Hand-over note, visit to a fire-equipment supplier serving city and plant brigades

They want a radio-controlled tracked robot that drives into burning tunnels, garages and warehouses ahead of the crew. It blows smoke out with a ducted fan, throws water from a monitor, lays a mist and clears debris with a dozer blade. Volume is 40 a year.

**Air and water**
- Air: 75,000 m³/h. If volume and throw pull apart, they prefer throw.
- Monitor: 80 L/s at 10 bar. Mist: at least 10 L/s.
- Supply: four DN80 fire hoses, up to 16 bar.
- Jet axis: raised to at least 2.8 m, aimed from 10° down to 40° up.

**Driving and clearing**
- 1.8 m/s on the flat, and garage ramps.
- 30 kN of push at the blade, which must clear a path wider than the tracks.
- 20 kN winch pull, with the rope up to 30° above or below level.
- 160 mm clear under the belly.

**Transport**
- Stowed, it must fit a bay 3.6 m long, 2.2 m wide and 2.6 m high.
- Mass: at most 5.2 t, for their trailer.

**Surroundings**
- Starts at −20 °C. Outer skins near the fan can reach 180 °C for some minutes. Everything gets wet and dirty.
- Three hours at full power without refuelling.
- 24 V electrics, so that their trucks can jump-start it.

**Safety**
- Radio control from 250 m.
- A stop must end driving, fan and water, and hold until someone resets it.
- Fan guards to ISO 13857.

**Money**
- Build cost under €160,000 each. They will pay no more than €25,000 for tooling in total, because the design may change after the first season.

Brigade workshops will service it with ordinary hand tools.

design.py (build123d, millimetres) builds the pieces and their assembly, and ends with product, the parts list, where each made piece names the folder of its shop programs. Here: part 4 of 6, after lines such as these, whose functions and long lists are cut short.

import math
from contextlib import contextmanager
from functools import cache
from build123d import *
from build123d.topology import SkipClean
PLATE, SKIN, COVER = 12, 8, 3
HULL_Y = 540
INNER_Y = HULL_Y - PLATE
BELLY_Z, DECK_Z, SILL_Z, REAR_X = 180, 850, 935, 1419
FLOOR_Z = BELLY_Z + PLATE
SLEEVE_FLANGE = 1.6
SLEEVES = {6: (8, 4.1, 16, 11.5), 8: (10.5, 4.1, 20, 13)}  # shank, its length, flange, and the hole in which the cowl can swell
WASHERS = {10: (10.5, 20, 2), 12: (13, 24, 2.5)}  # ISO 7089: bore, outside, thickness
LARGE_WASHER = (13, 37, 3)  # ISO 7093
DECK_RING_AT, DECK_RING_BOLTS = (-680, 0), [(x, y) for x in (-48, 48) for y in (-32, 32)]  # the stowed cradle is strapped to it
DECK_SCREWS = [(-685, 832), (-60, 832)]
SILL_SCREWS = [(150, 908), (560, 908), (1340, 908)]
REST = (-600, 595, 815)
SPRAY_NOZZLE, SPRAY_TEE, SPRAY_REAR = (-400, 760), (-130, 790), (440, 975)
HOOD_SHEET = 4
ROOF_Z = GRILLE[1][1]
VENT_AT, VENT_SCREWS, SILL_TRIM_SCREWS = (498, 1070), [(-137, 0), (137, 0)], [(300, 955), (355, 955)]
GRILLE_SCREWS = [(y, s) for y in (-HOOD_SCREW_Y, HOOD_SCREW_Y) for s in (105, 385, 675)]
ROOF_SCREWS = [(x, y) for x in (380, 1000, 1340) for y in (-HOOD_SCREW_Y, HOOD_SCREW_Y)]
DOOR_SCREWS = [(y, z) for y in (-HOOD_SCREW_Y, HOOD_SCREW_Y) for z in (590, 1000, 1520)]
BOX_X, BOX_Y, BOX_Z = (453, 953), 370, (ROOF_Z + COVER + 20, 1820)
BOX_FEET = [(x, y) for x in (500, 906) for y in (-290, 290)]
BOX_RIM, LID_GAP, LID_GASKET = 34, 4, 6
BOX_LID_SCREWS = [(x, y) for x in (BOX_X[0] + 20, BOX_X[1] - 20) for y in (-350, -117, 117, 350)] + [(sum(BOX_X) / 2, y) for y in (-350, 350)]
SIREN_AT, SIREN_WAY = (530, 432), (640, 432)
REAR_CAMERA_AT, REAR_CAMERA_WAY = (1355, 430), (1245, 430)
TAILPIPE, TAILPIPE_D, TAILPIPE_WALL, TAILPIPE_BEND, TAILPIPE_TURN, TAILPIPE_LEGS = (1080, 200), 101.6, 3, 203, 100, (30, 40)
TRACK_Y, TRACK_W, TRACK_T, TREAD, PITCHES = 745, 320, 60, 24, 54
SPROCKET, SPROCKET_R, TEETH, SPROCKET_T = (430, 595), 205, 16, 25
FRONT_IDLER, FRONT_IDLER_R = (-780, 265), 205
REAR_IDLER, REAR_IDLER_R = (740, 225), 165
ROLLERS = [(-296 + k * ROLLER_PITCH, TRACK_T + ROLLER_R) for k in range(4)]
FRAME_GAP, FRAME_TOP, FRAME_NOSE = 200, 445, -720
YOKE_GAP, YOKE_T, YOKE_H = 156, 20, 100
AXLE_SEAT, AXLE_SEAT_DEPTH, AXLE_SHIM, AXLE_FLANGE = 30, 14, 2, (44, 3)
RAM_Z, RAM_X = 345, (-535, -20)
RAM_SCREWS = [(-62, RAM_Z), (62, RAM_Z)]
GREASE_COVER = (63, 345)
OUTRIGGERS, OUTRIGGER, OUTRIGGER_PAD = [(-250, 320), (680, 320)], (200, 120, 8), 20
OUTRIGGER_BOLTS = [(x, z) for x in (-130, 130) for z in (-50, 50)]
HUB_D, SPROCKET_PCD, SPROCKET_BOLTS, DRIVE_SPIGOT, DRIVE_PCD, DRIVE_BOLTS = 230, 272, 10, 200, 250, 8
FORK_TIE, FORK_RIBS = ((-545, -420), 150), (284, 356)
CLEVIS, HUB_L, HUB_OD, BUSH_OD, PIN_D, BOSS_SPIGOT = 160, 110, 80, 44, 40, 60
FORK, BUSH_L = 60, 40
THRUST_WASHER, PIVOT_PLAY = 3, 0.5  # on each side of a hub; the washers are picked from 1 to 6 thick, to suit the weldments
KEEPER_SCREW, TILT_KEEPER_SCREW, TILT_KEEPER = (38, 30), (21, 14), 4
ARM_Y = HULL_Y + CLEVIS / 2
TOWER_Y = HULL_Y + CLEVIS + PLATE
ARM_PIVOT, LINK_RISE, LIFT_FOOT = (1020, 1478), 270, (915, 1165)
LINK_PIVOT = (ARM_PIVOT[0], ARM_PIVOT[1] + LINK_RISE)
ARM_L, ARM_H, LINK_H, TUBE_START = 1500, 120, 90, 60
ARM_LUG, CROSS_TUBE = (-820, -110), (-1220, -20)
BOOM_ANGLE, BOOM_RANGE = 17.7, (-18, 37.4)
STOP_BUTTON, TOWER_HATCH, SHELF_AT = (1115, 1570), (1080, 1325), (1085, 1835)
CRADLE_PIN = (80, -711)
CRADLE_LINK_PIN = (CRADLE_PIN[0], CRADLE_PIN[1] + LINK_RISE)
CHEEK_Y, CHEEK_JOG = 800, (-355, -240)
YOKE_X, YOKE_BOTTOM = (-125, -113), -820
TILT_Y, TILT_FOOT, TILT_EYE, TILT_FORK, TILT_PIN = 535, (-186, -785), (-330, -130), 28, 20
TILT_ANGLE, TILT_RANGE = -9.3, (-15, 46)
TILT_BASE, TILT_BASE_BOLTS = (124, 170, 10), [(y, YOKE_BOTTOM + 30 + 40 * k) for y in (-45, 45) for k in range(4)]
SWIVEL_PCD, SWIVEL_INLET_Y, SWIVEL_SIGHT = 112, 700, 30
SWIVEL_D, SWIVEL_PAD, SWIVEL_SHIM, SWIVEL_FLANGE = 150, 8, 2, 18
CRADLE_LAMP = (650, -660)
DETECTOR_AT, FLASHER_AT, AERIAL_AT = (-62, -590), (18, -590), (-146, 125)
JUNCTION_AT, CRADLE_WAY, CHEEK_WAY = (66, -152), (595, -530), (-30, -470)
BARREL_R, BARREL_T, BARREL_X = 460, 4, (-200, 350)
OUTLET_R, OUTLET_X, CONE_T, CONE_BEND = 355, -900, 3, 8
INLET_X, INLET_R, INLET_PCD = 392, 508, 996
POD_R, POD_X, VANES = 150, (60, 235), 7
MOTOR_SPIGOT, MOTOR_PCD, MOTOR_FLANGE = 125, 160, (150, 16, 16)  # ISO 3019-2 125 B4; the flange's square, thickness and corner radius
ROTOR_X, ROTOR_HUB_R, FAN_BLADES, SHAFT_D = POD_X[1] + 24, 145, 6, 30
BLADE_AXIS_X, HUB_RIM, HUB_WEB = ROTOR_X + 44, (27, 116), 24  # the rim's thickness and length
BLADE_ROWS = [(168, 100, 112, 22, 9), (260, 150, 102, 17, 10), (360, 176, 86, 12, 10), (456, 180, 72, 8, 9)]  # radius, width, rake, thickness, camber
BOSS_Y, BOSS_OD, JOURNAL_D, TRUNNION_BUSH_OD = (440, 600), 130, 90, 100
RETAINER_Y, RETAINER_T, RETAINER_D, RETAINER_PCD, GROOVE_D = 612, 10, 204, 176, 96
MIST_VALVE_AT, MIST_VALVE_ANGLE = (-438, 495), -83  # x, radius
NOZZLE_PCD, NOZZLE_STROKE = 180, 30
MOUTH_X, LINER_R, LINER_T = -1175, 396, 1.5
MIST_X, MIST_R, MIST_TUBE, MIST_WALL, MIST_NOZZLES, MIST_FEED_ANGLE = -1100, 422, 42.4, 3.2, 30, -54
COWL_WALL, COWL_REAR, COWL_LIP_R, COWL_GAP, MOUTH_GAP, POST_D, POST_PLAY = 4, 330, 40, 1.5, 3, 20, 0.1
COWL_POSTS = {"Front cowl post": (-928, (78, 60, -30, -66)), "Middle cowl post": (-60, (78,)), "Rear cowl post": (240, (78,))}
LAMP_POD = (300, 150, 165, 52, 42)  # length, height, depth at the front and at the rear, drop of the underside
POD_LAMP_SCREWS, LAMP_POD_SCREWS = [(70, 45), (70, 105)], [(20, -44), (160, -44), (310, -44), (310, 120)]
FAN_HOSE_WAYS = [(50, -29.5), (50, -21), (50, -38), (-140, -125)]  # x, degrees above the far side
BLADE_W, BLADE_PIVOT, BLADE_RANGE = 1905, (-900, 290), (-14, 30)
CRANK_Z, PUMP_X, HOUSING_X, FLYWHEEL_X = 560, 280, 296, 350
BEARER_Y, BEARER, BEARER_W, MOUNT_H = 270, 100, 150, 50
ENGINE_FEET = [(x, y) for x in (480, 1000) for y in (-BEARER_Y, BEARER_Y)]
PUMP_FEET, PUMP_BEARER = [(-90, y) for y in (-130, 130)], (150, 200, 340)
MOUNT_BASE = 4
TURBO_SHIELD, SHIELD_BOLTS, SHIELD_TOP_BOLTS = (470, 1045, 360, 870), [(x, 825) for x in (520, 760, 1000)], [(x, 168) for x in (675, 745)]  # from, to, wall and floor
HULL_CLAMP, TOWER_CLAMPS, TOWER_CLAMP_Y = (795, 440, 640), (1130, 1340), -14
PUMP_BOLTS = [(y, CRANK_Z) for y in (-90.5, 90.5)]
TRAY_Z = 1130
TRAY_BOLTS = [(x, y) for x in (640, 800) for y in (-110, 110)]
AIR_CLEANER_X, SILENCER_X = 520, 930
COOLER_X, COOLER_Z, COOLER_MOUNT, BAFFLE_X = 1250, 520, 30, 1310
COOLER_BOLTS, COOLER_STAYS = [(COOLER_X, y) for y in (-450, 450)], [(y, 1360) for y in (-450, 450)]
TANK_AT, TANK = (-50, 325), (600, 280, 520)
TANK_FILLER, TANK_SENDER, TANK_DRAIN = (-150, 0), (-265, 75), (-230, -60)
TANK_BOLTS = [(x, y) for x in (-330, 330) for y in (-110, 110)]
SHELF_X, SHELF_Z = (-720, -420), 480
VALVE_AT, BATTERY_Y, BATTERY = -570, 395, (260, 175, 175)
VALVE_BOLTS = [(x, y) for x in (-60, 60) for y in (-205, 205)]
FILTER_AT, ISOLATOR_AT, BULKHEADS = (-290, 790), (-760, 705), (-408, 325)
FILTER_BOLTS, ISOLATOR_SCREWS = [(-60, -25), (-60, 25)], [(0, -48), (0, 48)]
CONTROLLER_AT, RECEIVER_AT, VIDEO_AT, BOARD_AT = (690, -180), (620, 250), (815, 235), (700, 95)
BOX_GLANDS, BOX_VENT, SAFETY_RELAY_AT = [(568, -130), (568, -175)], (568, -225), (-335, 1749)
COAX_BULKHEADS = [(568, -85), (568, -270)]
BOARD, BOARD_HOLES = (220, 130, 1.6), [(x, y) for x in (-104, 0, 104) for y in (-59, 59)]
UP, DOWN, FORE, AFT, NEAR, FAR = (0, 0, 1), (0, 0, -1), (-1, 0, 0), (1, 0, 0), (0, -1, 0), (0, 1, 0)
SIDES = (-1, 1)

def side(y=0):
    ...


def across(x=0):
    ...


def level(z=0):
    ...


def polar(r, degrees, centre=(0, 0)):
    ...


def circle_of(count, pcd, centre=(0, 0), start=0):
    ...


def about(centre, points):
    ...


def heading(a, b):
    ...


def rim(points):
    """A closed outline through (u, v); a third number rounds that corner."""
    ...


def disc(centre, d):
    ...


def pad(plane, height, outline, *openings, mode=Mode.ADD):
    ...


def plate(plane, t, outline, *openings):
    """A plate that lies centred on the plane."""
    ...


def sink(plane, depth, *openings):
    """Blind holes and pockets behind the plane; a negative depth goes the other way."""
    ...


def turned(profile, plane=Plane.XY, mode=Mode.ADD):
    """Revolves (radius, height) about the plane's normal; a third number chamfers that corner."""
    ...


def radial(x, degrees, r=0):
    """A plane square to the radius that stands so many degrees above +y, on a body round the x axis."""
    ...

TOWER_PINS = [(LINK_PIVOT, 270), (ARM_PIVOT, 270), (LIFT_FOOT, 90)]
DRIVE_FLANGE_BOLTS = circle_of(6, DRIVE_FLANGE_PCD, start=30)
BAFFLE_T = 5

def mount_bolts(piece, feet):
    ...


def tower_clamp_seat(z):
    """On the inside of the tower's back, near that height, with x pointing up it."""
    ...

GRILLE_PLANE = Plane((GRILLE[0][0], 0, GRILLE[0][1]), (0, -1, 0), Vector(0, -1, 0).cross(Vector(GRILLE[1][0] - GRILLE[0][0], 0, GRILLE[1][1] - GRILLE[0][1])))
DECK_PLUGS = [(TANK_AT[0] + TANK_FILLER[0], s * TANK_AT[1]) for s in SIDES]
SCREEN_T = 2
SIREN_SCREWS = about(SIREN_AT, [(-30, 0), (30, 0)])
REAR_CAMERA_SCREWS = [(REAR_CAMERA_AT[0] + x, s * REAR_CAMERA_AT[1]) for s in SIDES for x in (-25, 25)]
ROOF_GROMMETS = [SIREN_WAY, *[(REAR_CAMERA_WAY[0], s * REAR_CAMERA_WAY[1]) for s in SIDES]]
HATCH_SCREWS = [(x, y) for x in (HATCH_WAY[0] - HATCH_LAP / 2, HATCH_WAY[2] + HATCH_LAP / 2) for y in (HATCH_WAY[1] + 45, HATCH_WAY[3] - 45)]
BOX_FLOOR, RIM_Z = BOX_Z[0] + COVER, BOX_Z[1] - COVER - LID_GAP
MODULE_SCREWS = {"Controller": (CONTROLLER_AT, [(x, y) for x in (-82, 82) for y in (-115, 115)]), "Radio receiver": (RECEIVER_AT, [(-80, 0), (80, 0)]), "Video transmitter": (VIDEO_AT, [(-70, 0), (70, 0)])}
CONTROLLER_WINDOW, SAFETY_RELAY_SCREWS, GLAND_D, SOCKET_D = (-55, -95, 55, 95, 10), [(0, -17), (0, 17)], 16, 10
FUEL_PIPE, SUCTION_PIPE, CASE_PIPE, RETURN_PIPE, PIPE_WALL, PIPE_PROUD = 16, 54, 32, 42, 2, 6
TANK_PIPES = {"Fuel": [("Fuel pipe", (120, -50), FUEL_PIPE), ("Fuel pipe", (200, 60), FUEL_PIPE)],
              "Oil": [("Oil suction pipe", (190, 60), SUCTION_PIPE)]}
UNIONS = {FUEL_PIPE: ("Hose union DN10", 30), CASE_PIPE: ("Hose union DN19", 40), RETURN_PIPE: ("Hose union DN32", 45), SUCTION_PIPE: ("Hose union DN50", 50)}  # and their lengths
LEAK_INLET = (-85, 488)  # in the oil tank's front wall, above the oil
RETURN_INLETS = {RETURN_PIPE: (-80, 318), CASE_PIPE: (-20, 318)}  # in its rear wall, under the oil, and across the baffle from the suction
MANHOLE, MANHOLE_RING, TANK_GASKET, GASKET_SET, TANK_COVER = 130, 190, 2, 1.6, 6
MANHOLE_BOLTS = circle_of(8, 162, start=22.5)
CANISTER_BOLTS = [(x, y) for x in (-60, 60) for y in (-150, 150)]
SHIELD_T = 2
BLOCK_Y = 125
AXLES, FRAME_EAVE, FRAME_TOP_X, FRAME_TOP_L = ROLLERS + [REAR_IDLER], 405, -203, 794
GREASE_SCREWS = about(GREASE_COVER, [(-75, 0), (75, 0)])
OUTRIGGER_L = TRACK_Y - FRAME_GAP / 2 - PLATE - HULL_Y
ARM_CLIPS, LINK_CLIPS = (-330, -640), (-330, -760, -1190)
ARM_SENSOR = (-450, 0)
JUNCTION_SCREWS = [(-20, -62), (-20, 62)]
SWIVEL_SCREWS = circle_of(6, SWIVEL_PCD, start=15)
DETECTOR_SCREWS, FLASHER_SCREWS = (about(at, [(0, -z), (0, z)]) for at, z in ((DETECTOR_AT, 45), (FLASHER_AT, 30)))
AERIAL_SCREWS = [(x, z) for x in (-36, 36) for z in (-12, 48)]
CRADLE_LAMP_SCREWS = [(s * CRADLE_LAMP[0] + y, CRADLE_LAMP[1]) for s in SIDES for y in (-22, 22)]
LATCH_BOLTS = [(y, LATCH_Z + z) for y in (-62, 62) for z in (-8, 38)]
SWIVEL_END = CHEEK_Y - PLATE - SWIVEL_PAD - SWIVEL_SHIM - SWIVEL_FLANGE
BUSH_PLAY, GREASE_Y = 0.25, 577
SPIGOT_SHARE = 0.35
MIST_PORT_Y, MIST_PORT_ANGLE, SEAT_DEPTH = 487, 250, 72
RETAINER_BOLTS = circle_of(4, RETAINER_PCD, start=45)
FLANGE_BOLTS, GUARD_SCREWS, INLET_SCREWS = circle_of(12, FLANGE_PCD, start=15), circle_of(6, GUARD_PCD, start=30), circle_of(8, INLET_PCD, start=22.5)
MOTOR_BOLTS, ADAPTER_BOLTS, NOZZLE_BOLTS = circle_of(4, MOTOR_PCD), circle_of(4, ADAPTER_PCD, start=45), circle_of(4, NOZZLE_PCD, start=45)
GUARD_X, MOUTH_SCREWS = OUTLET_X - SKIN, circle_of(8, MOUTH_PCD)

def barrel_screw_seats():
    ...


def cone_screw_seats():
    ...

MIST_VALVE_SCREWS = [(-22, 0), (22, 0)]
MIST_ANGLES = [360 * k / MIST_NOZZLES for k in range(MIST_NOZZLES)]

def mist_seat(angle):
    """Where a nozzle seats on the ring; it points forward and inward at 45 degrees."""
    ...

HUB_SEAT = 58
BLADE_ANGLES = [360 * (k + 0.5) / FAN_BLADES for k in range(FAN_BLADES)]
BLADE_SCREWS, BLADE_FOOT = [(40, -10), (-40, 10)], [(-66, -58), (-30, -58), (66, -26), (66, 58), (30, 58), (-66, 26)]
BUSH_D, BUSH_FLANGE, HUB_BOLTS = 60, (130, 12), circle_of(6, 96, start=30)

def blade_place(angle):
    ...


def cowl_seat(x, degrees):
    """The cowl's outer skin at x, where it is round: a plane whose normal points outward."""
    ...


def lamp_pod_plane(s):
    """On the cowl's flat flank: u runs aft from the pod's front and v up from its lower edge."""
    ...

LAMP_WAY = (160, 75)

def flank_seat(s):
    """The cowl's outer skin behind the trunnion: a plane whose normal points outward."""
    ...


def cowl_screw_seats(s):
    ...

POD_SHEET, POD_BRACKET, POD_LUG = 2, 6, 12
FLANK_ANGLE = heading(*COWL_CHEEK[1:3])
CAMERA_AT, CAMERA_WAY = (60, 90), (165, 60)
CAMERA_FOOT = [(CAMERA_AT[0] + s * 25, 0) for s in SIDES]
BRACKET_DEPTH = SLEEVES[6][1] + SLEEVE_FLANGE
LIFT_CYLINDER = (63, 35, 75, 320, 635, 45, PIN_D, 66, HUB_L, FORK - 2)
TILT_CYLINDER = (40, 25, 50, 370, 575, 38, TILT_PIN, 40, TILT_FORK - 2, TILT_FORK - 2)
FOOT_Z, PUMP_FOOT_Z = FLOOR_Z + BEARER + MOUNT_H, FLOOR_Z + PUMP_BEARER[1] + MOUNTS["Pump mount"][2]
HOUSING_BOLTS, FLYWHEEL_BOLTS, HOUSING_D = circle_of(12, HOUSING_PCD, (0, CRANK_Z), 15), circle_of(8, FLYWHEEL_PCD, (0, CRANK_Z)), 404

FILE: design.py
def flat_ring(bore, outside, t):
    with BuildPart() as p:
        pad(level(), t, disc((0, 0), outside), disc((0, 0), bore))
    return p.part


@cache
def make_large_washer():
    return flat_ring(*LARGE_WASHER)


@cache
def make_axle_shim():  # DIN 988
    return flat_ring(AXLE_SEAT + 0.1, 42, AXLE_SHIM)


@cache
def make_thrust_washer():
    return flat_ring(PIN_D + 0.5, 75, THRUST_WASHER)


@cache
def make_wing_screw():  # DIN 316
    with BuildPart() as p:
        turned([(0, -12), (3, -12, 0.5), (3, 0), (6.5, 0), (5, 8), (0, 8)])
        plate(side(), 2.5, [(-4.5, 2), (4.5, 2), (17.5, 9, 3.5), (13, 18, 3.5), (2.5, 7), (-2.5, 7), (-13, 18, 3.5), (-17.5, 9, 3.5)])
    return p.part

@cache
def make_bolt(d, length):  # ISO 4017
    flats, head = {6: (10, 4), 8: (13, 5.3), 10: (16, 6.4), 12: (18, 7.5), 16: (24, 10)}[d]
    with BuildPart() as p:
        with BuildSketch():
            RegularPolygon(flats / 2, 6, major_radius=False)
        extrude(amount=head)
        turned([(0, -length), (d / 2, -length, 0.6), (d / 2, 0), (0, 0)])
    return p.part


@cache
def make_cap_screw(d, length):  # ISO 4762
    head = {3: 5.5, 4: 7, 12: 18}[d]
    with BuildPart() as p:
        turned([(0, -length), (d / 2, -length, d / 20), (d / 2, 0), (head / 2, 0), (head / 2, d, d / 10), (0, d)])
        sink(level(d), d * 0.55, rim(circle_of(6, d * 0.95)))
    return p.part


@cache
def make_button_screw(d, length):  # ISO 7380
    head, height = {5: (9.5, 2.75), 6: (10.5, 3.3), 8: (14, 4.4)}[d]
    with BuildPart() as p:
        turned([(0, -length), (d / 2, -length, 0.6), (d / 2, 0), (head / 2, 0), (head / 2, height * 0.15), (head * 0.42, height * 0.6), (head * 0.22, height), (0, height)])
        sink(level(height), height * 0.6, rim(circle_of(6, d * 0.7)))
    return p.part


# How it goes together. Each call places a copy on a body, and lists its step and its joins.

PLACES, BODIES, JOINS, ORDER, JOINTS, LOOPS = {}, {"hull": []}, [], [], [], []
bench = {"body": "hull", "frame": Location(), "steps": ORDER}


def swung(at, degrees):
    """A frame at a point of the side view, turned nose up."""
    return Pos(at[0], 0, at[1]) * Rot(0, degrees, 0)


def spot(frame, at, y=0):
    return (frame * Pos(at[0], y, at[1])).position


def side_view(frame, at):
    return spot(frame, at).X, spot(frame, at).Z


BOOM, LINK = swung(ARM_PIVOT, BOOM_ANGLE), swung(LINK_PIVOT, BOOM_ANGLE)
CRADLE = Pos(spot(BOOM, (-ARM_L, 0))) * Pos(-CRADLE_PIN[0], 0, -CRADLE_PIN[1])
HEAD = CRADLE * Rot(0, TILT_ANGLE, 0)


def y_at(y):
    return Pos(0, y, 0)


def facing(at, y, s, angle=0):
    """On a side face at y, with z pointing to the side s."""
    x, z = polar(1, angle)
    return Location(Plane((at[0], y, at[1]), (x, 0, z), (0, s, 0)))


def upright(at, y, s):
    """The same, with y pointing up."""
    return facing(at, y, s, 90 + 90 * s)


def coaxial(x, s=1):
    """On the duct's axis, with z pointing aft or forward."""
    return Location(Plane((x, 0, 0), (0, 1, 0), (s, 0, 0)))


def outward(at):
    return tuple(Plane(at).z_dir)


def place(piece, at, body=None):
    PLACES.setdefault(piece, []).append(bench["frame"] * at)
    name = f"{piece}-{len(PLACES[piece])}"
    BODIES.setdefault(body or bench["body"], []).append(name)
    return name


def step(names, way, travel, frame=None, then=()):
    """A step of the order: the way that the copies come from and how far, and the moves before that, outward."""
    turn = Rot((frame or bench["frame"]).orientation)
    first, *rest = ([round(v, 5) for v in (turn * Pos(move)).position] for move in (Vector(way).normalized(), *then))
    bench["steps"].append({"put": names, "path": [[v * travel for v in first], *rest]} if then else {"put": names, "from": first, "travel": travel})


def put(piece, at=Location(), way=UP, travel=300, body=None, then=(), **joins):
    name = place(piece, at, body)
    step([name], way, travel, then=then)
    JOINS.extend([name, other, kind] for kind, others in joins.items() for other in others)
    return name


def unit(parts, way, travel=300):
    """The parts of one bought unit: (piece, place) or (piece, place, body)."""
    names = [place(*part) for part in parts]
    step(names, way, travel)
    return names


def seated(plane, at, out):
    return Location(plane) * Pos(*at) * Rot(90 - 90 * out, 0, 0)


def fasten(screw, plane, points, out=1, body=None, then=()):
    """Screws whose heads bear on the plane, on its normal's side or (out = -1) the other."""
    # every screw is ordered with a nylon locking patch (DIN 267-28), and is listed by its plain standard
    names = [place(screw, seated(plane, at, out), body) for at in points]
    step(names, plane.z_dir * out, int(screw.split("x")[-1].split()[0]) + 8, then=then)


def fasten_in_sleeves(screw, plane, points, out=1):
    step([place("Spacer sleeve " + screw.split("x")[0], seated(plane, at, out)) for at in points], plane.z_dir * out, 10)
    fasten(screw, plane.offset(out * SLEEVE_FLANGE), points, out)


def fasten_on_washers(screw, plane, points):
    d = int(screw[1:].split("x")[0])
    step([place(f"M{d} washer", seated(plane, at, 1)) for at in points], plane.z_dir, 10)
    fasten(screw, plane.offset(WASHERS[d][2]), points)


def weld_nuts(d, host, plane, points, out=-1):
    names = [place(f"Weld nut M{d}", seated(plane, at, out)) for at in points]
    step(names, plane.z_dir * out, 50)
    JOINS.extend([name, host, "weld"] for name in names)


def fit_grommet(kind, at):
    put(f"{kind} grommet", at, outward(at), 25)


def fasten_side(screw, y, s, points):
    fasten(screw, side(y), points, -s)


@contextmanager
def group(name, way, travel=600, body=None, frame=Location(), then=()):
    """What is built aside and then fitted as one."""
    outer = dict(bench)
    bench.update(steps=[], body=body or outer["body"], frame=outer["frame"] * frame)
    yield
    steps, inner = bench["steps"], bench["frame"]
    bench.update(outer)
    bench["steps"].append({"group": name, "steps": steps})
    step(["@" + name], way, travel, inner, then)


@contextmanager
def on(body, frame=Location()):
    outer = dict(bench)
    bench.update(body=body, frame=frame)
    yield
    bench.update(outer)


def hinge(name, parent, at, axis=(0, 1, 0), moves=None, **more):
    JOINTS.append({"name": name, "type": "hinge", "on": parent, "moves": moves or name, "at": tuple(at), "axis": tuple(axis), **more})


def pin(at, y, s, angle, piece="Pivot pin", clear=()):
    """A pin, its keeper and its grease nipple, on the face at y that looks to the side s."""
    seat = facing(at, y, s, angle)
    put(piece, seat, (0, s, 0), 210 if piece == "Pivot pin" else 100)
    put("Keeper plate" if bench["body"] == "hull" else "Boom keeper plate", seat, Plane(seat).x_dir, 12, then=[(0, 30 * s, 0), *clear])
    fasten("M10x20 bolt", Plane(seat).offset(SKIN), [(KEEPER_SCREW[0], k * KEEPER_SCREW[1]) for k in SIDES], then=clear)
    put("Grease nipple", seat * Pos(0, 0, 18), (0, s, 0), 15)


def bosses(pivots, y, s, plate_copy):
    for at in pivots:
        put("Pivot boss" if bench["body"] == "hull" else "Cradle boss", facing(at, y, s), (0, s, 0), 40, weld=[plate_copy])


def hub(at, y, plates, s):
    return put("Pivot hub", facing(at, y, 1), (0, s, 0), 130, weld=plates), at, y


def bushes(hubs):
    for copy, at, y in hubs:
        for k in SIDES:
            put("Pivot bush", facing(at, y + k * (HUB_L / 2 - BUSH_L), k), (0, k, 0), 50, press=[copy])
            put("Thrust washer", facing(at, y + k * HUB_L / 2, k), (0, k, 0), 10)


def cylinder(name, kind, sizes, base, eye, y, parent, driven, way, valve=None, flip=1):
    """A cylinder between two points of the side view, with its joints and the loop that it closes."""
    x, z = polar(1, heading(base, eye))
    at, out = Location(Plane((base[0], y, base[1]), (x, 0, z), (flip * z, 0, -flip * x))), math.dist(base, eye) - sizes[4]
    with on(parent):
        copies = unit([(f"{kind} cylinder barrel", at, f"{name} barrel"), (f"{kind} cylinder rod", at * Pos(out, 0, 0), f"{name} rod")] + ([(valve, at, f"{name} barrel")] if valve else []), way, 120)
    JOINS.extend([copy, copies[0], "weld"] for copy in copies[2:])
    hinge(f"{name} barrel", parent, at.position, range=[-70, 70])  # the linkage sets the barrel's swing, which is less
    JOINTS.append({"name": f"{name} rod", "type": "slide", "on": f"{name} barrel", "moves": f"{name} rod", "at": (eye[0], y, eye[1]), "axis": (x, 0, z), "range": [-out, sizes[3] - out]})
    LOOPS.append({"between": [f"{name} rod", driven], "at": (eye[0], y, eye[1]), "axis": (0, 1, 0)})
    return copies


HAND = {-1: "left", 1: "right"}


def weld_hull():
    belly = put("Belly plate")
    nose = put("Nose plate", way=FORE, weld=[belly])
    bearers = {s: put("Engine bearer", Pos(0, s * BEARER_Y, FLOOR_Z + BEARER / 2), weld=[belly]) for s in SIDES}
    put("Pump bearer", Pos(PUMP_FEET[0][0], 0, FLOOR_Z + PUMP_BEARER[1] / 2), weld=[belly])
    walls = {s: put("Hull side" if s < 0 else "Far hull side", y_at(s * (HULL_Y - PLATE / 2)), (0, s, 0), weld=[belly, nose]) for s in SIDES}
    beam = put("Cooler beam", Pos(BAFFLE_X - BEARER / 2, 0, COOLER_Z - COOLER_MOUNT - BEARER / 2), travel=1500, weld=walls.values())
    weld_nuts(10, put("Cooler baffle", travel=1500, weld=[beam, belly]), across(BAFFLE_X + BAFFLE_T), COOLER_STAYS, 1)
    shelf = put("Valve shelf", way=(1, 0, 1), travel=700, weld=walls.values())
    for s in SIDES:
        put("Battery frame", Pos(VALVE_AT, s * BATTERY_Y, SHELF_Z), (0.3, 0, 1), 500, weld=[shelf])
    for x in BULKHEADS:
        put("Hull bulkhead", Pos(x, 0, 0), travel=800, weld=[belly, *walls.values()])
    for s in SIDES:
        put("Hull gusset", Pos(OUTRIGGERS[1][0], 0, 0) * Rot(0, 0, 90 - 90 * s), travel=900, weld=[belly, walls[s], bearers[s]])
    put("Clamp bracket", way=NEAR, weld=[walls[1]])
    put("Tow plate", Pos(REAR_X, 0, 470), AFT, weld=[belly])
    put("Lashing eye", y_at(380), (-1, 0, 1), weld=[nose])
    for s, wall in walls.items():
        out = (0, s, 0)
        put("Blade cylinder hanger", y_at(s * (FORK + PLATE) / 2), (-1, 0, 0.3), weld=[nose])
        bosses([BLADE_PIVOT], s * INNER_Y, -s, wall)
        with group(f"{HAND[s]} blade pivot lug", (-1, 0, -0.5), 300):
            lug = put("Blade pivot lug", y_at(s * (INNER_Y - CLEVIS - PLATE / 2)))
            bosses([BLADE_PIVOT], s * (INNER_Y - CLEVIS), s, lug)
        JOINS.append([lug, nose, "weld"])
        bosses([at for at, keeper in TOWER_PINS], s * HULL_Y, s, wall)
        strips = [put(piece, y_at(s * ARM_Y), out, weld=[wall]) for piece in ("Tower back", "Tower foot")]
        with group(f"{HAND[s]} tower plate", out, 300):
            tower = put("Tower plate", y_at(s * (TOWER_Y - PLATE / 2)))
            bosses([at for at, keeper in TOWER_PINS], s * (TOWER_Y - PLATE), -s, tower)
            put("Tower shelf", Pos(SHELF_AT[0], s * TOWER_Y, SHELF_AT[1]) * Rot(0, 0, 90 - 90 * s), out, weld=[tower])
        JOINS.extend([tower, other, "weld"] for other in strips)
        put("Fender", Pos(0, s * (HULL_Y + 42), SILL_Z - 8), out, weld=[wall])
        rest = put("Cradle rest", Pos(REST[0], s * REST[1], REST[2]), out, weld=[wall])
        weld_nuts(10, rest, level(REST[2] - SKIN), [(REST[0], s * REST[1])])


def running_wheel(name, axle_piece, wheel_piece, at, s, gap, way):
    centre = Pos(at[0], 0, at[1])
    shaft, shell_copy = unit([(axle_piece, centre), (wheel_piece, centre, name)], way, 400)
    hinge(name, "hull", (at[0], s * TRACK_Y, at[1]))
    sleeve, wall, bolt = ("Yoke sleeve", YOKE_T, "M16x65 bolt") if gap == YOKE_GAP else ("Axle sleeve", PLATE, "M16x55 bolt")
    for k in SIDES:
        put("Axle shim", facing(at, k * (gap / 2 - AXLE_SHIM), k), way, 400)
        put(sleeve, facing(at, k * (gap / 2 + wall), k), (0, k, 0), 40)
        fasten_side(bolt, k * (gap / 2 + wall + AXLE_FLANGE[1]), k, [at])
    WHEELS[s].append((name, shell_copy))


WHEELS, DRIVES = {-1: [], 1: []}, {}


def fit_undercarriage(s):
    hand, out, inward, face = HAND[s], (0, s, 0), (0, -s, 0), FRAME_GAP / 2 + PLATE
    guides = [FRONT_IDLER[1] + k * (YOKE_H / 2 + 6.5) for k in SIDES]
    with group(f"{hand} undercarriage", out, 700, frame=y_at(s * TRACK_Y)):
        inner = put("Inner frame plate", y_at(-s * (face - PLATE / 2)))
        beams = []
        for (x, z), tube, end in [*((at, "Outrigger", "Outrigger pad") for at in OUTRIGGERS), (SPROCKET, "Drive housing", "Drive flange")]:
            beams.append(put(tube, Pos(x, -s * (face + (OUTRIGGER_L - OUTRIGGER_PAD) / 2), z), inward, weld=[inner]))
            put(end, Pos(x, -s * (face + OUTRIGGER_L - OUTRIGGER_PAD / 2), z), inward, weld=beams[-1:])
        for z in FORK_RIBS:
            put("Fork rib", Pos(0, -s * face, z) * Rot(90 + 90 * s, 0, 0), FORE, 400, weld=[inner, beams[0]])
        for z in guides:
            put("Yoke guide", Pos(0, -s * (FRAME_GAP / 2 - 10), z), out, weld=[inner])
        webs = [put("Frame bulkhead", way=out, weld=[inner]), put("Fork tie", way=out, weld=[inner]), put("Frame top", Pos(FRAME_TOP_X, 0, 0) * Rot(0, 0, 90 + 90 * s), out, weld=[inner])]
        with group(f"{hand} outer frame plate", out, 300):
            outer = put("Outer frame plate", y_at(s * (face - PLATE / 2)))
            for z in guides:
                put("Yoke guide", Pos(0, s * (FRAME_GAP / 2 - 10), z), inward, weld=[outer])
            put(f"{hand.title()} idler guard", way=out, weld=[put("Guard pad", y_at(s * (face + PLATE / 2)), out, weld=[outer])])
        JOINS.extend([outer, web, "weld"] for web in webs)
        for k, at in enumerate(ROLLERS):
            running_wheel(f"{hand} roller {k + 1}", "Roller axle", "Track roller", at, s, FRAME_GAP, DOWN)
        running_wheel(f"{hand} rear idler", "Rear idler axle", "Rear idler", REAR_IDLER, s, FRAME_GAP, AFT)
        with group(f"{hand} idler yoke", FORE, 900):
            crosshead = put("Yoke crosshead")
            for k in SIDES:
                put("Yoke arm", y_at(k * (YOKE_GAP + YOKE_T) / 2), (0, k, 0), weld=[crosshead])
            put("Track tensioner", way=AFT)
            fasten("M12x35 bolt", across(RAM_X[0] - 20), RAM_SCREWS, -1)
            running_wheel(f"{hand} front idler", "Front idler axle", "Front idler", FRONT_IDLER, s, YOKE_GAP, FORE)
        fasten("M12x30 bolt", across(RAM_X[1] + PLATE), RAM_SCREWS, then=[(25, 0, 0), (0, 260 * s, 0)])
        drive = facing(SPROCKET, 0, s)
        DRIVES[f"{hand} track"] = unit([("Travel motor", drive), ("Planetary hub", drive, f"{hand} sprocket")], out, 450)
        hinge(f"{hand} track", "hull", (SPROCKET[0], s * TRACK_Y, SPROCKET[1]), moves=f"{hand} sprocket")
        fasten_side("M16x35 bolt", -s * face, -s, circle_of(DRIVE_BOLTS, DRIVE_PCD, SPROCKET))
        put("Sprocket", Pos(SPROCKET[0], 0, SPROCKET[1]), out, 80, f"{hand} sprocket", [(0, 0, 500)])
        fasten("M16x45 bolt", Plane(drive).offset(SPROCKET_T / 2), circle_of(SPROCKET_BOLTS, SPROCKET_PCD), body=f"{hand} sprocket")
        put("Grease cover", Pos(GREASE_COVER[0], s * (face + COVER / 2), GREASE_COVER[1]), out)
        fasten_side("M8x12 bolt", s * (face + COVER), s, GREASE_SCREWS)
    fasten("M16x30 bolt", side(s * INNER_Y), [bolt for at in OUTRIGGERS for bolt in about(at, OUTRIGGER_BOLTS)], s, then=[(20, 0, 0), (0, 0, 900)])
    fasten("M16x30 bolt", side(s * INNER_Y), about(SPROCKET, DRIVE_FLANGE_BOLTS), s, then=[(0, -220 * s, 0), (0, 0, 900)])
    ORDER.append({"put": [place("Track", y_at(s * TRACK_Y))], "in_place": "wound"})  # an endless track, levered on with its tensioner let off


def fit_union(pipe, seat, host):
    piece, length = UNIONS[pipe]
    put(piece, seat * Pos(0, 0, -length * SPIGOT_SHARE), outward(seat), 40, weld=[host])


def fit_tank(s, kind):
    tank, top = Pos(TANK_AT[0], s * TANK_AT[1], FLOOR_Z), TANK[2]
    with group(f"{kind.lower()} tank", UP, 900, frame=tank):
        floor = put("Tank floor")
        put("Tank drain", Pos(*TANK_DRAIN), DOWN, 30, weld=[floor])
        body = put(f"{kind} tank shell", weld=[floor])
        put("Tank baffle", way=FAR, weld=[floor, body])
        for k in SIDES:
            put("Tank side", y_at(k * (TANK[1] - COVER) / 2), (0, k, 0), weld=[floor, body])
        put("Manhole ring", Pos(*TANK_FILLER, top), weld=[body])
        for piece, at, d in TANK_PIPES[kind]:
            fit_union(d, Pos(*at, top + PIPE_PROUD), put(piece, Pos(*at), travel=600, weld=[body]))
        if kind == "Oil":
            fit_union(FUEL_PIPE, Pos(0, *LEAK_INLET) * coaxial(-TANK[0] / 2, -1), body)
            for d, at in RETURN_INLETS.items():
                fit_union(d, Pos(0, *at) * coaxial(TANK[0] / 2), body)
        put("Tank sender", Pos(*TANK_SENDER, top), travel=500, weld=[body])
        put("Tank gasket", Pos(*TANK_FILLER, top + PLATE))
        with group(f"{kind.lower()} tank cover", UP, 100, frame=Pos(*TANK_FILLER, top + PLATE + GASKET_SET)):
            put("Filler neck", Pos(0, 0, TANK_COVER), weld=[put("Tank cover")])
        fasten("M8x16 bolt", level(top + PLATE + GASKET_SET + TANK_COVER), about(TANK_FILLER, MANHOLE_BOLTS))
    fasten("M10x16 bolt", Plane(tank).offset(6), TANK_BOLTS[:2], then=[(0, 0, 800)])
    for x, y in TANK_BOLTS[2:]:
        fasten("M10x16 bolt", Plane(tank).offset(6), [(x, y)], then=[(0, 0, 100), (0, s * 120 - y, 0), (0, 0, 800)])


def hull_clamp_place():
    x, y, z = HULL_CLAMP
    return facing((x, z), y, -1, 180)


def fit_power_unit():
    for s in SIDES:
        ORDER.append({"put": [place("Way grommet", y_at(s * (HULL_Y - PLATE / 2)))], "in_place": "opened"})  # a strip, pushed on round the edge
    for z in TOWER_CLAMPS:
        put("Fan hose clamp", y_at(ARM_Y) * Location(tower_clamp_seat(z)), tower_clamp_seat(z).z_dir, 20, then=[(-120, 0, 0), (0, 0, 1280 - z), (-450, 0, 0)])
    for s, kind in zip(SIDES, TANK_PIPES):
        fit_tank(s, kind)
    for at, stay in zip(COOLER_BOLTS, COOLER_STAYS):
        put("Cooler mount", Pos(*at, COOLER_Z - COOLER_MOUNT), travel=40)
        put("Cooler mount", Pos(0, *stay) * coaxial(BAFFLE_X, -1), FORE, 40)
    put("Cooler pack", way=FORE, travel=25, then=[(0, 0, 1500)])
    fasten("M10x20 bolt", level(COOLER_Z + 8), COOLER_BOLTS, then=[(0, 0, 100), (-150, 0, 0), (0, 0, 1400)])
    fasten("M10x20 bolt", across(BAFFLE_X - COOLER_MOUNT - 8), COOLER_STAYS, -1)
    for piece, feet, z, bolt in (("Engine mount", ENGINE_FEET, FLOOR_Z + BEARER, "M12x20 bolt"), ("Pump mount", PUMP_FEET, FLOOR_Z + PUMP_BEARER[1], "M10x16 bolt")):
        for at in feet:
            put(piece, Pos(*at, z), travel=40)
        fasten(bolt, level(z + MOUNT_BASE), mount_bolts(piece, feet))
    with group("power unit", FORE, 20, then=[(0, 0, 1800)]):
        unit([("Diesel engine", Location()), ("Turbocharger", Location())], UP)
        put("Flywheel coupling", way=FORE)
        fasten("M10x25 bolt", across(FLYWHEEL_X - 10), FLYWHEEL_BOLTS, -1)
        put("Pump mounting flange", way=FORE)
        fasten("M10x40 bolt", across(PUMP_X), HOUSING_BOLTS, -1)
        put("Tandem pump", way=FORE)
        fasten("M16x40 bolt", across(PUMP_X - 20), PUMP_BOLTS, -1)
        with group("engine tray", UP):
            put("Engine tray")
            for piece, x in (("Air cleaner", AIR_CLEANER_X), ("Silencer", SILENCER_X)):
                put(piece, Pos(x, 0, TRAY_Z + 6))
                fasten("M8x20 bolt", level(TRAY_Z), about((x, 0), CANISTER_BOLTS), -1)
        fasten("M10x25 bolt", level(TRAY_Z + 6), TRAY_BOLTS[:2])
        put("Heat shield", way=FORE, travel=20, then=[(0, 0, 320)])
        fasten("M10x25 bolt", level(TRAY_Z + 6 + SHIELD_T), TRAY_BOLTS[2:], then=[(0, 0, 20), (0, 400, 0)])
        with group("turbo shield", FAR, 300):
            weld_nuts(8, put("Turbo shield"), level(TRAY_Z - SHIELD_T), SHIELD_TOP_BOLTS)  # with 309L filler
        fasten_side("M8x16 bolt", BLOCK_Y + SHIELD_T, 1, SHIELD_BOLTS)
        fasten("M8x20 bolt", level(TRAY_Z + 6), SHIELD_TOP_BOLTS)
    for x, y in ENGINE_FEET:
        fasten("M16x40 bolt", level(FOOT_Z + 16), [(x, y)], then=[(0, 0, 360 if x < AIR_CLEANER_X else 100), (0, 0.6 * y, 0), (0, 0, 900)])
    fasten("M12x35 bolt", level(PUMP_FOOT_Z + 16), PUMP_FEET)
    put("Fan hose clamp", hull_clamp_place(), NEAR, 20, then=[(0, 0, 900)])
    put("Battery isolator", facing(ISOLATOR_AT, INNER_Y, -1), NEAR, 50, then=[(150, 0, 0), (0, 0, 300)])
    fasten("M6x12 screw", side(INNER_Y - 5), about(ISOLATOR_AT, ISOLATOR_SCREWS), then=[(0, -60, 0), (150, 0, 0), (0, 0, 300)])
    put("Valve bank", Pos(VALVE_AT, 0, SHELF_Z), travel=500)
    fasten("M10x25 bolt", level(SHELF_Z + 14), about((VALVE_AT, 0), VALVE_BOLTS))
    for s in SIDES:
        top = Pos(VALVE_AT, s * BATTERY_Y, SHELF_Z + BATTERY[2])
        put("Battery", Pos(VALVE_AT, s * BATTERY_Y, SHELF_Z) * Rot(0, 0, 90 + 90 * s), travel=500)  # the far one is turned end for end, so that the link joins plus to minus
        put("Battery bar", top)
        fasten("M8x200 bolt", Plane(top).offset(PLATE), [(0, k * (BATTERY[1] / 2 + 12)) for k in SIDES])
        put("Oil filter", facing(FILTER_AT, s * INNER_Y, -s), UP)
        fasten_side("M8x16 bolt", s * (INNER_Y - 8), -s, about(FILTER_AT, FILTER_BOLTS))


def fit_covers():
    with group("deck", UP, 300):
        weld_nuts(8, put("Deck"), level(DECK_Z), about(DECK_RING_AT, DECK_RING_BOLTS[2:]))
    put("Deck ring", Pos(*DECK_RING_AT, DECK_Z + COVER))
    fasten("M8x20 bolt", level(DECK_Z + COVER + 6), about(DECK_RING_AT, DECK_RING_BOLTS))
    for at in DECK_PLUGS:
        put("Deck plug", Pos(*at, DECK_Z + COVER), travel=20)
    for s in SIDES:
        fasten_side("M8x12 bolt", s * (HULL_Y + COVER), s, DECK_SCREWS)
        with group(f"{HAND[s]} hood side", UP, 1100):
            wall = put(f"{HAND[s].title()} hood side")
            weld_nuts(8, wall, side(s * (INNER_Y - HOOD_SHEET)), SILL_SCREWS, s)
            weld_nuts(10, wall, side(s * (INNER_Y - HOOD_SHEET)), [SPRAY_REAR], s)
            weld_nuts(8, wall, GRILLE_PLANE.offset(-COVER - HOOD_SHEET), [at for at in GRILLE_SCREWS if at[0] * s < 0])
            weld_nuts(8, wall, level(ROOF_Z - HOOD_SHEET), [at for at in ROOF_SCREWS if at[1] * s > 0])
            weld_nuts(8, wall, across(REAR_X - HOOD_SHEET), [at for at in DOOR_SCREWS if at[0] * s > 0 and at[1] > SILL_Z])
            put("Hood liner", y_at(s * (INNER_Y - HOOD_SHEET - 5)), (0, -s, 0), 100, glue=[wall])
            with group(f"{HAND[s]} vent screen", (0, -s, 0), 100, frame=Pos(VENT_AT[0], s * (INNER_Y - HOOD_SHEET - SCREEN_T / 2), VENT_AT[1])):
                weld_nuts(6, put("Vent screen"), side(-s * SCREEN_T / 2), VENT_SCREWS, s)
            fasten_side("M6x16 screw", s * INNER_Y, s, about(VENT_AT, VENT_SCREWS))
        fasten_side("M8x25 bolt", s * HULL_Y, s, SILL_SCREWS)
        fasten_side("M6x10 screw", s * INNER_Y, s, SILL_TRIM_SCREWS)
    put("Grille panel", way=GRILLE_PLANE.z_dir)
    fasten("M8x16 bolt", GRILLE_PLANE, GRILLE_SCREWS)
    put("Rear door", way=AFT)
    fasten("M8x16 bolt", across(REAR_X + COVER), DOOR_SCREWS)
    roof = ROOF_Z + COVER
    with group("roof and control box", UP, 600):
        sheet = put("Hood roof")
        ring = put("Roof collar", Pos(0, 0, roof), weld=[sheet])
        put("Tailpipe", Pos(*TAILPIPE, roof), weld=[sheet])  # stainless to carbon steel, with 309L filler
        for at in HATCH_SCREWS:
            put("Lid socket", Pos(*at, roof), travel=30, weld=[sheet])
        put("Collar gasket", Pos(0, 0, roof + PLATE), glue=[ring])
        put("Hatch gasket", Pos(0, 0, roof), glue=[sheet])
        for at in BOX_FEET:
            put("Box mount", Pos(*at, roof))
        fasten("M6x10 screw", level(ROOF_Z), BOX_FEET, -1)
        for at in ROOF_GROMMETS:
            fit_grommet("Roof", Pos(*at, roof))
        put("Siren", Pos(*SIREN_AT, roof))
        fasten("M6x12 screw", level(ROOF_Z), SIREN_SCREWS, -1)
        for s in SIDES:
            put("Reversing camera", Pos(REAR_CAMERA_AT[0], s * REAR_CAMERA_AT[1], roof))
        fasten("M8x12 bolt", level(ROOF_Z), REAR_CAMERA_SCREWS, -1)
        with group("control box", UP, 300):  # the screws that pass through its walls go in with thread sealant
            box = put("Control box")
            walls = [put("Control box side", y_at(s * (BOX_Y - COVER / 2)), (0, s, 0), weld=[box]) for s in SIDES]
            top = put("Control box rim", Pos(0, 0, RIM_Z - COVER), weld=[box, *walls])
            for at in BOX_LID_SCREWS:
                put("Lid socket", Pos(*at, RIM_Z), travel=30, weld=[top])
            weld_nuts(6, box, level(BOX_Z[0]), [hole for at, screws in MODULE_SCREWS.values() for hole in about(at, screws)])
            put("Lid gasket", Pos(0, 0, RIM_Z), glue=[top])
            for piece, at in zip(("Cable gland", "Cable gland", "Box vent", "Coax bulkhead", "Coax bulkhead"), (*BOX_GLANDS, BOX_VENT, *COAX_BULKHEADS)):
                put(piece, Pos(*at, BOX_Z[0]), DOWN, 30)
                put("Gland nut", Pos(*at, BOX_FLOOR), travel=30)
        fasten("M6x10 screw", level(BOX_FLOOR), BOX_FEET)
        put("Safety relay", Location(across(BOX_X[0] + COVER)) * Pos(*SAFETY_RELAY_AT), (1, 1, 0), 70, then=[(0, 0, 200)])
        fasten("M5x8 screw", across(BOX_X[0]), about(SAFETY_RELAY_AT, SAFETY_RELAY_SCREWS), -1)
        for piece, (at, screws) in MODULE_SCREWS.items():
            put(piece, Pos(*at, BOX_FLOOR))
            fasten("M6x16 screw", level(BOX_FLOOR + 5), about(at, screws), then=[(0, 0, 250)])
        for at in about(BOARD_AT, BOARD_HOLES):
            put("Board standoff", Pos(*at, BOX_FLOOR), travel=20)
        put("Relay board", Pos(*BOARD_AT, BOX_FLOOR + 10))
        fasten("M3x6 cap screw", level(BOX_FLOOR + 10 + BOARD[2]), about(BOARD_AT, BOARD_HOLES))
        put("Control box lid")
        fasten("M6x12 screw", level(BOX_Z[1]), BOX_LID_SCREWS)
    fasten("M8x16 bolt", level(roof), ROOF_SCREWS)
    put("Service hatch", Pos(0, 0, roof + LID_GAP))
    step([place("Wing screw", Pos(*at, roof + LID_GAP + COVER)) for at in HATCH_SCREWS], UP, 35)


def eye(x, y, turn, tube, s):
    return hub((x, 0), y, [put("Eye plate", Pos(x, y + k * (FORK + PLATE) / 2, 0) * Rot(0, turn, 0), (0, k, 0), 100, weld=[tube]) for k in SIDES], s)


def fit_boom():
    with group("boom", FORE, 600, "boom", BOOM):
        cross, hubs = put("Boom cross tube", Pos(CROSS_TUBE[0], 0, CROSS_TUBE[1])), []
        for s in SIDES:
            tube = put("Arm tube", y_at(s * ARM_Y), (0, s, 0), weld=[cross])
            cheeks = [put("Arm cheek", y_at(s * ARM_Y + k * (FORK + PLATE) / 2), (0, k, 0), 100, weld=[tube]) for k in SIDES]
            hubs += [hub((0, 0), s * ARM_Y, cheeks, s), eye(-ARM_L, s * ARM_Y, 0, tube, s)]
        bushes(hubs)
        for x in ARM_CLIPS:
            put("Loom clamp", Pos(x, -ARM_Y, ARM_H / 2), travel=40)
        sensor_y = ARM_Y + FORK / 2 + PLATE
        put("Boom angle sensor", facing(ARM_SENSOR, sensor_y, 1), (0, 1, 0))
        fasten_side("M6x12 screw", sensor_y + 5, 1, about(ARM_SENSOR, [(-35, 0), (35, 0)]))
    hinge("lift", "hull", spot(BOOM, (0, 0)), moves="boom", range=[round(a - BOOM_ANGLE, 1) for a in BOOM_RANGE])
    for s in SIDES:
        name = f"{HAND[s]} link"
        with group(name, FORE, 600, name, LINK):
            tube = put("Link tube", y_at(s * ARM_Y))
            bushes([eye(0, s * ARM_Y, 180, tube, s), eye(-ARM_L, s * ARM_Y, 0, tube, s)])
            for x in LINK_CLIPS:
                put("Pipe clamp", Pos(x, s * ARM_Y, -LINK_H / 2) * Rot(180, 0, 0), DOWN, 40)
            for x in LINK_CLIPS if s < 0 else LINK_CLIPS[1:2]:
                put("Pipe clamp" if s < 0 else "Fan hose clamp", Pos(x, s * ARM_Y, LINK_H / 2), travel=40)
        hinge(name, "hull", spot(LINK, (0, 0), s * ARM_Y), range=[-40, 25])  # it follows the boom, whose cylinders end the swing
        LOOPS.append({"between": [name, "cradle"], "at": tuple(spot(LINK, (-ARM_L, 0), s * ARM_Y)), "axis": (0, 1, 0)})
        DRIVES[f"{HAND[s]} lift"] = cylinder(f"{HAND[s]} lift", "Lift", LIFT_CYLINDER, LIFT_FOOT, side_view(BOOM, ARM_LUG), s * ARM_Y, "hull", "boom", (-1, 0, 0), "Lift counterbalance valve")
        for k in SIDES:
            put("Thrust washer", facing(LIFT_FOOT, s * ARM_Y + k * HUB_L / 2, k), FORE, 250, f"{HAND[s]} lift barrel")
        for at, keeper in TOWER_PINS:
            pin(at, s * TOWER_Y, s, keeper)
        with on("boom", BOOM):
            pin(ARM_LUG, s * (ARM_Y + FORK / 2 + PLATE), s, 90, "Cylinder pin")


def swivel_place(s, beyond=0):
    """On the trunnion's axis, so far beyond its end, turned to the cheek's holes."""
    return facing((0, 0), s * (SWIVEL_END + beyond), s, 15 + 15 * s)


def fit_cradle():
    pivots = (CRADLE_PIN, CRADLE_LINK_PIN)
    with group("cradle", FORE, 600, "cradle", CRADLE):
        front = put("Cradle plate")
        put("Cradle beam", Pos(YOKE_X[1] + 30, 0, YOKE_BOTTOM + 45), AFT, weld=[front])
        for s in SIDES:
            for piece, at, y, toward in (("Inner cheek", y_at(s * (HULL_Y - PLATE / 2)), HULL_Y, s), (f"{HAND[s].title()} cheek", Location(), TOWER_Y - PLATE, -s)):
                with group(f"{HAND[s]} {piece.lower()} with bosses", AFT, 300):
                    cheek = put(piece, at)
                    bosses(pivots, s * y, toward, cheek)
                    if piece != "Inner cheek":
                        put("Trunnion pad", swivel_place(s, SWIVEL_FLANGE + SWIVEL_SHIM), (0, -s, 0), weld=[cheek])
                JOINS.append([cheek, front, "weld"])
            put("Cradle foot", y_at(s * REST[1]), DOWN, weld=[front])
        put("Aerial plate", y_at(-CHEEK_Y - 3), (0, -1, 0), weld=["Left cheek-1"])
        put("Loom guard", y_at(-CHEEK_Y), (0, -1, 0), weld=["Left cheek-1"])
        fit_grommet("Plate", facing(CHEEK_WAY, -TOWER_Y, -1))
        with group("lashing point", FORE, 200):
            base = put("Lashing plate")
            for s in SIDES:
                put("Lashing lug", y_at(s * 25), FORE, weld=[base])
        fasten("M10x20 bolt", across(YOKE_X[0] - SKIN), LATCH_BOLTS, -1)
        for s in SIDES:
            with group(f"{HAND[s]} tilt bracket", FORE, 200, frame=y_at(s * TILT_Y)):
                base = put("Tilt lug base")
                for k in SIDES:
                    put("Tilt lug", y_at(k * (TILT_FORK + PLATE) / 2), FORE, weld=[base])
            fasten("M10x20 bolt", across(YOKE_X[0] - TILT_BASE[2]), about((s * TILT_Y, 0), TILT_BASE_BOLTS), -1)
            seat = Location(Plane((YOKE_X[0], s * CRADLE_LAMP[0], CRADLE_LAMP[1]), (0, 1, 0), FORE))
            JOINS.append([*unit([("Work lamp", seat), ("Work lamp lens", seat)], FORE), "glue"])
        fasten("M8x25 bolt", across(YOKE_X[1]), CRADLE_LAMP_SCREWS)
        for piece, at, screws in (("Gas detector", DETECTOR_AT, DETECTOR_SCREWS), ("Flasher", FLASHER_AT, FLASHER_SCREWS)):
            put(piece, facing(at, -TOWER_Y, -1), (0, -1, 0))
            fasten_side("M6x20 screw", PLATE - TOWER_Y, 1, screws)
        put("Cradle junction box", facing(JUNCTION_AT, PLATE - CHEEK_Y, 1), FAR, 200)
        fasten("M6x16 screw", side(PLATE + 5 - CHEEK_Y), about(JUNCTION_AT, JUNCTION_SCREWS), -1, then=[(0, 200, 0)])
    hinge("cradle", "boom", spot(CRADLE, CRADLE_PIN), range=[-25, 40])  # it is kept level by the links, and has no stops of its own
    with on("cradle", CRADLE):
        for s in SIDES:
            for at in pivots:
                pin(at, s * TOWER_Y, s, 0)


def cowl_posts(name, host):
    x, angles = COWL_POSTS[name]
    for angle in [*angles, *(180 - a for a in angles)]:
        seat = cowl_seat(x, angle).offset(-COWL_WALL - POST_PLAY)
        put(name, Location(seat), seat.z_dir, 100, weld=[host])

def fit_cowl(s):
    hand, out, flank = HAND[s].title(), (0, s, 0), lamp_pod_plane(s)
    skin, inside, outside = Location(flank), flank.offset(s * SLEEVES[6][1]), flank.offset(-s * BARREL_T)
    lamp = skin * Pos(0, LAMP_POD[1] / 2, -s * BARREL_T) * Rot(90 + 90 * s, 0, 0)
    with group(f"{HAND[s]} cowl half", out, 900):
        put(f"{hand} cowl")
        step([place("Spacer sleeve M6", seated(inside, at, s)) for at in LAMP_POD_SCREWS], flank.z_dir * s, 10)
    for seat in cowl_screw_seats(s):
        fasten_in_sleeves("M8x16 screw", seat, [(0, 0)])
    with group(f"{HAND[s]} lamp pod", flank.z_dir * -s, 300):
        base = put("Lamp pod base", skin * Pos(0, 0, -s * BARREL_T / 2))
        put(f"{hand} lamp pod", skin, flank.z_dir * -s, weld=[base])
        fit_grommet("Lamp", seated(outside, LAMP_WAY, -s))
        if s > 0:
            fit_grommet("Camera", skin * Pos(CAMERA_WAY[0], LAMP_POD[1], -CAMERA_WAY[1]) * Rot(-90, 0, 0))
            seat = skin * Pos(CAMERA_AT[0], LAMP_POD[1], -CAMERA_AT[1]) * Rot(-90, 0, 0) * Rot(0, 0, -FLANK_ANGLE) * Pos(-CAMERA_AT[0], 0, 0)
            unit([("Duct camera", seat), ("Camera sunshade", seat)], UP)
            fasten("M6x12 screw", Plane(seat).offset(-POD_SHEET), CAMERA_FOOT, -1)
        JOINS.append([*unit([("Pod lamp", lamp), ("Pod lamp lens", lamp)], flank.x_dir * -1), "glue"])
        fasten("M6x12 screw", flank, POD_LAMP_SCREWS, s)
    fasten("M6x16 screw", outside, LAMP_POD_SCREWS, -s)


def boss_place(s):
    """Both bosses have their grease nipples aft."""
    return facing((0, 0), 0, s, MIST_PORT_ANGLE - 90 + 90 * s)


def fit_head():
    with group("fan head", (0, 0, 1), 1200, "head", HEAD):
        barrel = put("Fan barrel")
        put("Barrel flange", way=FORE, weld=[barrel])
        with group("motor pod", AFT, 500):
            pod = put("Motor pod")
            put("Motor plate", way=AFT, weld=[pod])
            vanes = [put("Guide vane", Rot(a, 0, 0), (0, *polar(1, a)), weld=[pod]) for a in (360 * k / VANES + 12 for k in range(VANES))]
        JOINS.extend([vane, barrel, "weld"] for vane in vanes)
        with group("inlet bell", AFT, 300):
            bell = put("Inlet bell", coaxial(BARREL_X[1]))
            weld_nuts(6, bell, across(INLET_X - CONE_T), INLET_SCREWS)
        JOINS.append([bell, barrel, "weld"])
        trunnions = {}
        for s, piece in zip(SIDES, ("Monitor boss", "Mist boss")):
            trunnions[s] = put(piece, boss_place(s), (0, s, 0), weld=[barrel])  # stainless to carbon steel, with 309L filler
            for k in SIDES:
                put("Tilt arm", y_at(s * (TILT_Y + k * (TILT_FORK + PLATE) / 2)), (0, s, 0), weld=[trunnions[s]])
            put("Boss flange", y_at(s * (RETAINER_Y - 10)), (0, s, 0), 60, weld=[trunnions[s]])
        tap = y_at(MIST_PORT_Y) * Rot(0, 90 - MIST_PORT_ANGLE, 0) * Pos(0, 0, BOSS_OD / 2 - 15.7)
        put("Mist hose tail", tap, outward(tap), 60, weld=[trunnions[1]])
        feeds = [put("Monitor feed pipe", Rot(90 + 90 * s, 0, 0), (0, -s, 0), 13, then=[(-300, 0, 0)], weld=[trunnions[s]]) for s in SIDES]
        back = put("Collector back", way=FORE, weld=feeds)
        with group("collector", FORE, 300):
            chamber = put("Collector shell")
            neck = put("Monitor neck", way=FORE, weld=[put("Collector front", way=FORE, weld=[chamber])])
            put("Monitor flange", way=FORE, weld=[neck])
        JOINS.append([chamber, back, "weld"])
        cowl_posts("Middle cowl post", barrel)
        cowl_posts("Rear cowl post", barrel)
        for seat in (flank_seat(s).offset(-COWL_WALL - POST_PLAY) for s in SIDES):
            put("Flank cowl post", Location(seat), seat.z_dir, 100, weld=[barrel])
        for x, angle in FAN_HOSE_WAYS:
            fit_grommet("Duct", Location(radial(x, angle, BARREL_R + BARREL_T - 0.4)))
        with group("outlet cone", FORE, 900):
            cone = put("Outlet cone", coaxial(OUTLET_X))
            put("Outlet ring", way=FORE, weld=[cone])
            put("Mist valve bracket", Rot(MIST_VALVE_ANGLE, 0, 0), (0, *polar(1, MIST_VALVE_ANGLE)), weld=[cone])
            for s in SIDES:
                stay = put("Pod stay", Rot(90 - 90 * s, 0, 0), (0, s, 0), weld=[cone])
                put("Pod bracket", Location(lamp_pod_plane(s).offset(s * (BRACKET_DEPTH + POD_BRACKET / 2))), (0, s, 0), weld=[stay])
        fasten("M8x12 bolt", across(BARREL_X[0] - CONE_T), FLANGE_BOLTS, -1)
        for seat in barrel_screw_seats() + cone_screw_seats():
            fasten("M6x10 screw", seat, [(0, 0)])
        seat = Rot(MIST_VALVE_ANGLE, 0, 0) * Pos(*MIST_VALVE_AT, -SKIN / 2) * Rot(180, 0, 0)
        put("Mist valve", seat, (0, *polar(1, MIST_VALVE_ANGLE)), 150)
        fasten("M6x16 screw", Plane(seat).offset(-SKIN), MIST_VALVE_SCREWS, -1)
        with group("liner and mist ring", FORE, 400):
            liner = put("Perforated liner")
            put("Outlet guard", Pos(GUARD_X - COVER / 2, 0, 0), AFT, weld=[liner])
            cowl_posts("Front cowl post", liner)
            stays = [put("Mist ring stay", Rot(a, 0, 0), (0, *polar(1, a)), weld=[liner]) for a in (57, 147, 237, 327)]
            halves = []
            for s in SIDES:
                with group(f"{HAND[s]} half of the mist ring", FORE, 300):
                    halves.append(put(f"{HAND[s].title()} mist ring"))
                    for seat in [mist_seat(angle) for angle in MIST_ANGLES if s * polar(1, angle)[0] > 0]:
                        put("Mist socket", Location(seat), seat.z_dir, 15, weld=halves[-1:])
            JOINS.extend([[*halves, "weld"], *([stay, halves[k in (0, 3)], "weld"] for k, stay in enumerate(stays))])
            put("Mist hose tail", Pos(0, *polar(MIST_R, MIST_FEED_ANGLE)) * coaxial(MIST_X + MIST_TUBE / 2 - 9), AFT, 100, weld=halves[1:])
            put("Liner flange", way=FORE, weld=[liner])
            for angle in MIST_ANGLES:
                put("Mist nozzle", Location(mist_seat(angle)), mist_seat(angle).z_dir, 50)
        fasten("M8x12 bolt", across(GUARD_X - COVER), GUARD_SCREWS, -1)
        DRIVES["pattern"] = unit([("Monitor nozzle", coaxial(OUTLET_X, -1)), ("Pattern sleeve", coaxial(OUTLET_X, -1), "sleeve")], FORE, 400)
        fasten("M10x25 bolt", across(OUTLET_X - 14), NOZZLE_BOLTS, -1)
        with group("fan motor on its adapter", AFT, 500):
            DRIVES["fan"] = unit([("Fan motor", coaxial(POD_X[1])), ("Fan motor shaft", coaxial(POD_X[1]), "rotor")], AFT, 500)
            put("Motor adapter", way=AFT, travel=100)
            for at in MOTOR_BOLTS:
                fasten("M12x30 bolt", across(POD_X[1] - MOTOR_FLANGE[1]), [at], -1, then=[(0, *at)])
        fasten("M12x25 bolt", across(POD_X[1] + PLATE), ADAPTER_BOLTS)
        put("Fan key", Pos(ROTOR_X + 28, SHAFT_D / 2 - 4, 0) * Rot(-90, 0, 0), (0, 1, 0), 20, "rotor")
        with group("rotor", AFT, 300, "rotor"):
            put("Rotor hub", coaxial(BLADE_AXIS_X))
            put("Hub bush", coaxial(ROTOR_X), FORE, 150)
            fasten_on_washers("M10x40 bolt", across(BLADE_AXIS_X + HUB_WEB / 2), HUB_BOLTS)
            for angle in BLADE_ANGLES:
                put("Fan blade", blade_place(angle), (0, *polar(1, angle)), 60)
                fasten_on_washers("M12x50 cap screw", Plane(blade_place(angle)).offset(BLADE_ROWS[0][0]), BLADE_SCREWS)
        put("Rotor washer", coaxial(ROTOR_X + HUB_SEAT), AFT, body="rotor")
        fasten("M12x35 bolt", across(ROTOR_X + HUB_SEAT + SKIN), [(0, 0)], body="rotor")
        with group("inlet guard", AFT, 300):
            grid = put("Inlet guard", Pos(INLET_X + COVER / 2, 0, 0))
            ribs = [put("Guard rib", Pos(INLET_X + COVER, 0, 0) * Rot(90 * k, 0, 0), AFT, 60, weld=[grid]) for k in range(4)]
            JOINS.extend([rib, ribs[k - 1], "weld"] for k, rib in enumerate(ribs))
        fasten("M6x12 screw", across(INLET_X + COVER), INLET_SCREWS)
        for s in SIDES:
            out, axis = (0, s, 0), facing((0, 0), 0, s)
            put("Swivel seal", axis, out, 120, press=[trunnions[s]])
            put("Trunnion bush", boss_place(s), out, 120, press=[trunnions[s]])
            nipple = boss_place(s) * Pos(0, -BOSS_OD / 2, GREASE_Y) * Rot(90, 0, 0)
            put("Grease nipple", nipple, outward(nipple), 15)
            with group(f"{HAND[s]} swivel", out, 200, "cradle", Rot(0, -TILT_ANGLE, 0)):
                journal = put("Swivel trunnion", axis)
                put("Swivel flange", swivel_place(s), out, weld=[journal])
                put("Swivel hose tail", y_at(s * SWIVEL_INLET_Y) * coaxial(26), AFT, weld=[journal])
            for k in SIDES:
                put("Swivel retainer", y_at(s * (RETAINER_Y + RETAINER_T / 2)) * Rot(0, 90 - 90 * k, 0), (0, 0, k), 120)
            fasten_side("M10x25 bolt", s * (RETAINER_Y + RETAINER_T), s, RETAINER_BOLTS)
            fit_cowl(s)
        put("Mouth ring", way=FORE)
        fasten("M5x8 screw", across(MOUTH_X - COVER), MOUTH_SCREWS, -1)
    duct = Plane(HEAD).x_dir
    hinge("tilt", "cradle", HEAD.position, moves="head", range=[round(a - TILT_ANGLE, 1) for a in TILT_RANGE])
    hinge("fan", "head", spot(HEAD, (ROTOR_X, 0)), -duct, "rotor")
    JOINTS.append({"name": "pattern", "type": "slide", "on": "head", "moves": "sleeve", "at": tuple(spot(HEAD, (OUTLET_X - 150, 0))), "axis": tuple(-duct), "range": [0, NOZZLE_STROKE]})
    for s in SIDES:
        with on("cradle", CRADLE):
            put("Trunnion shim", swivel_place(s, SWIVEL_FLANGE), travel=400)
            fasten_side("M12x40 cap screw", s * CHEEK_Y, s, SWIVEL_SCREWS)
        DRIVES[f"{HAND[s]} tilt"] = cylinder(f"{HAND[s]} tilt", "Tilt", TILT_CYLINDER, side_view(CRADLE, TILT_FOOT), side_view(HEAD, TILT_EYE), s * TILT_Y, "cradle", "head", (-1, 0, -0.3), "Tilt lock valve", -1)
        for body, frame, at, keeper in (("cradle", CRADLE, TILT_FOOT, 0), ("head", HEAD, TILT_EYE, heading(TILT_EYE, (0, 0)))):
            with on(body, frame):
                seat = facing(at, s * (TILT_Y + TILT_FORK / 2 + PLATE), s, keeper)
                put("Tilt pin", seat, (0, s, 0), 60)
                put("Tilt keeper plate", seat, Plane(seat).x_dir, 5, then=[(0, 160 * s, 0)])
                fasten("M6x12 screw", Plane(seat).offset(TILT_KEEPER), [(TILT_KEEPER_SCREW[0], k * TILT_KEEPER_SCREW[1]) for k in SIDES], then=[(0, 140 * s, 0)])
    with on("cradle", CRADLE):
        put("Aerial", facing(AERIAL_AT, -CHEEK_Y, 1, 180), UP)
        fasten_side("M8x16 bolt", -CHEEK_Y - 6, -1, about(AERIAL_AT, AERIAL_SCREWS))
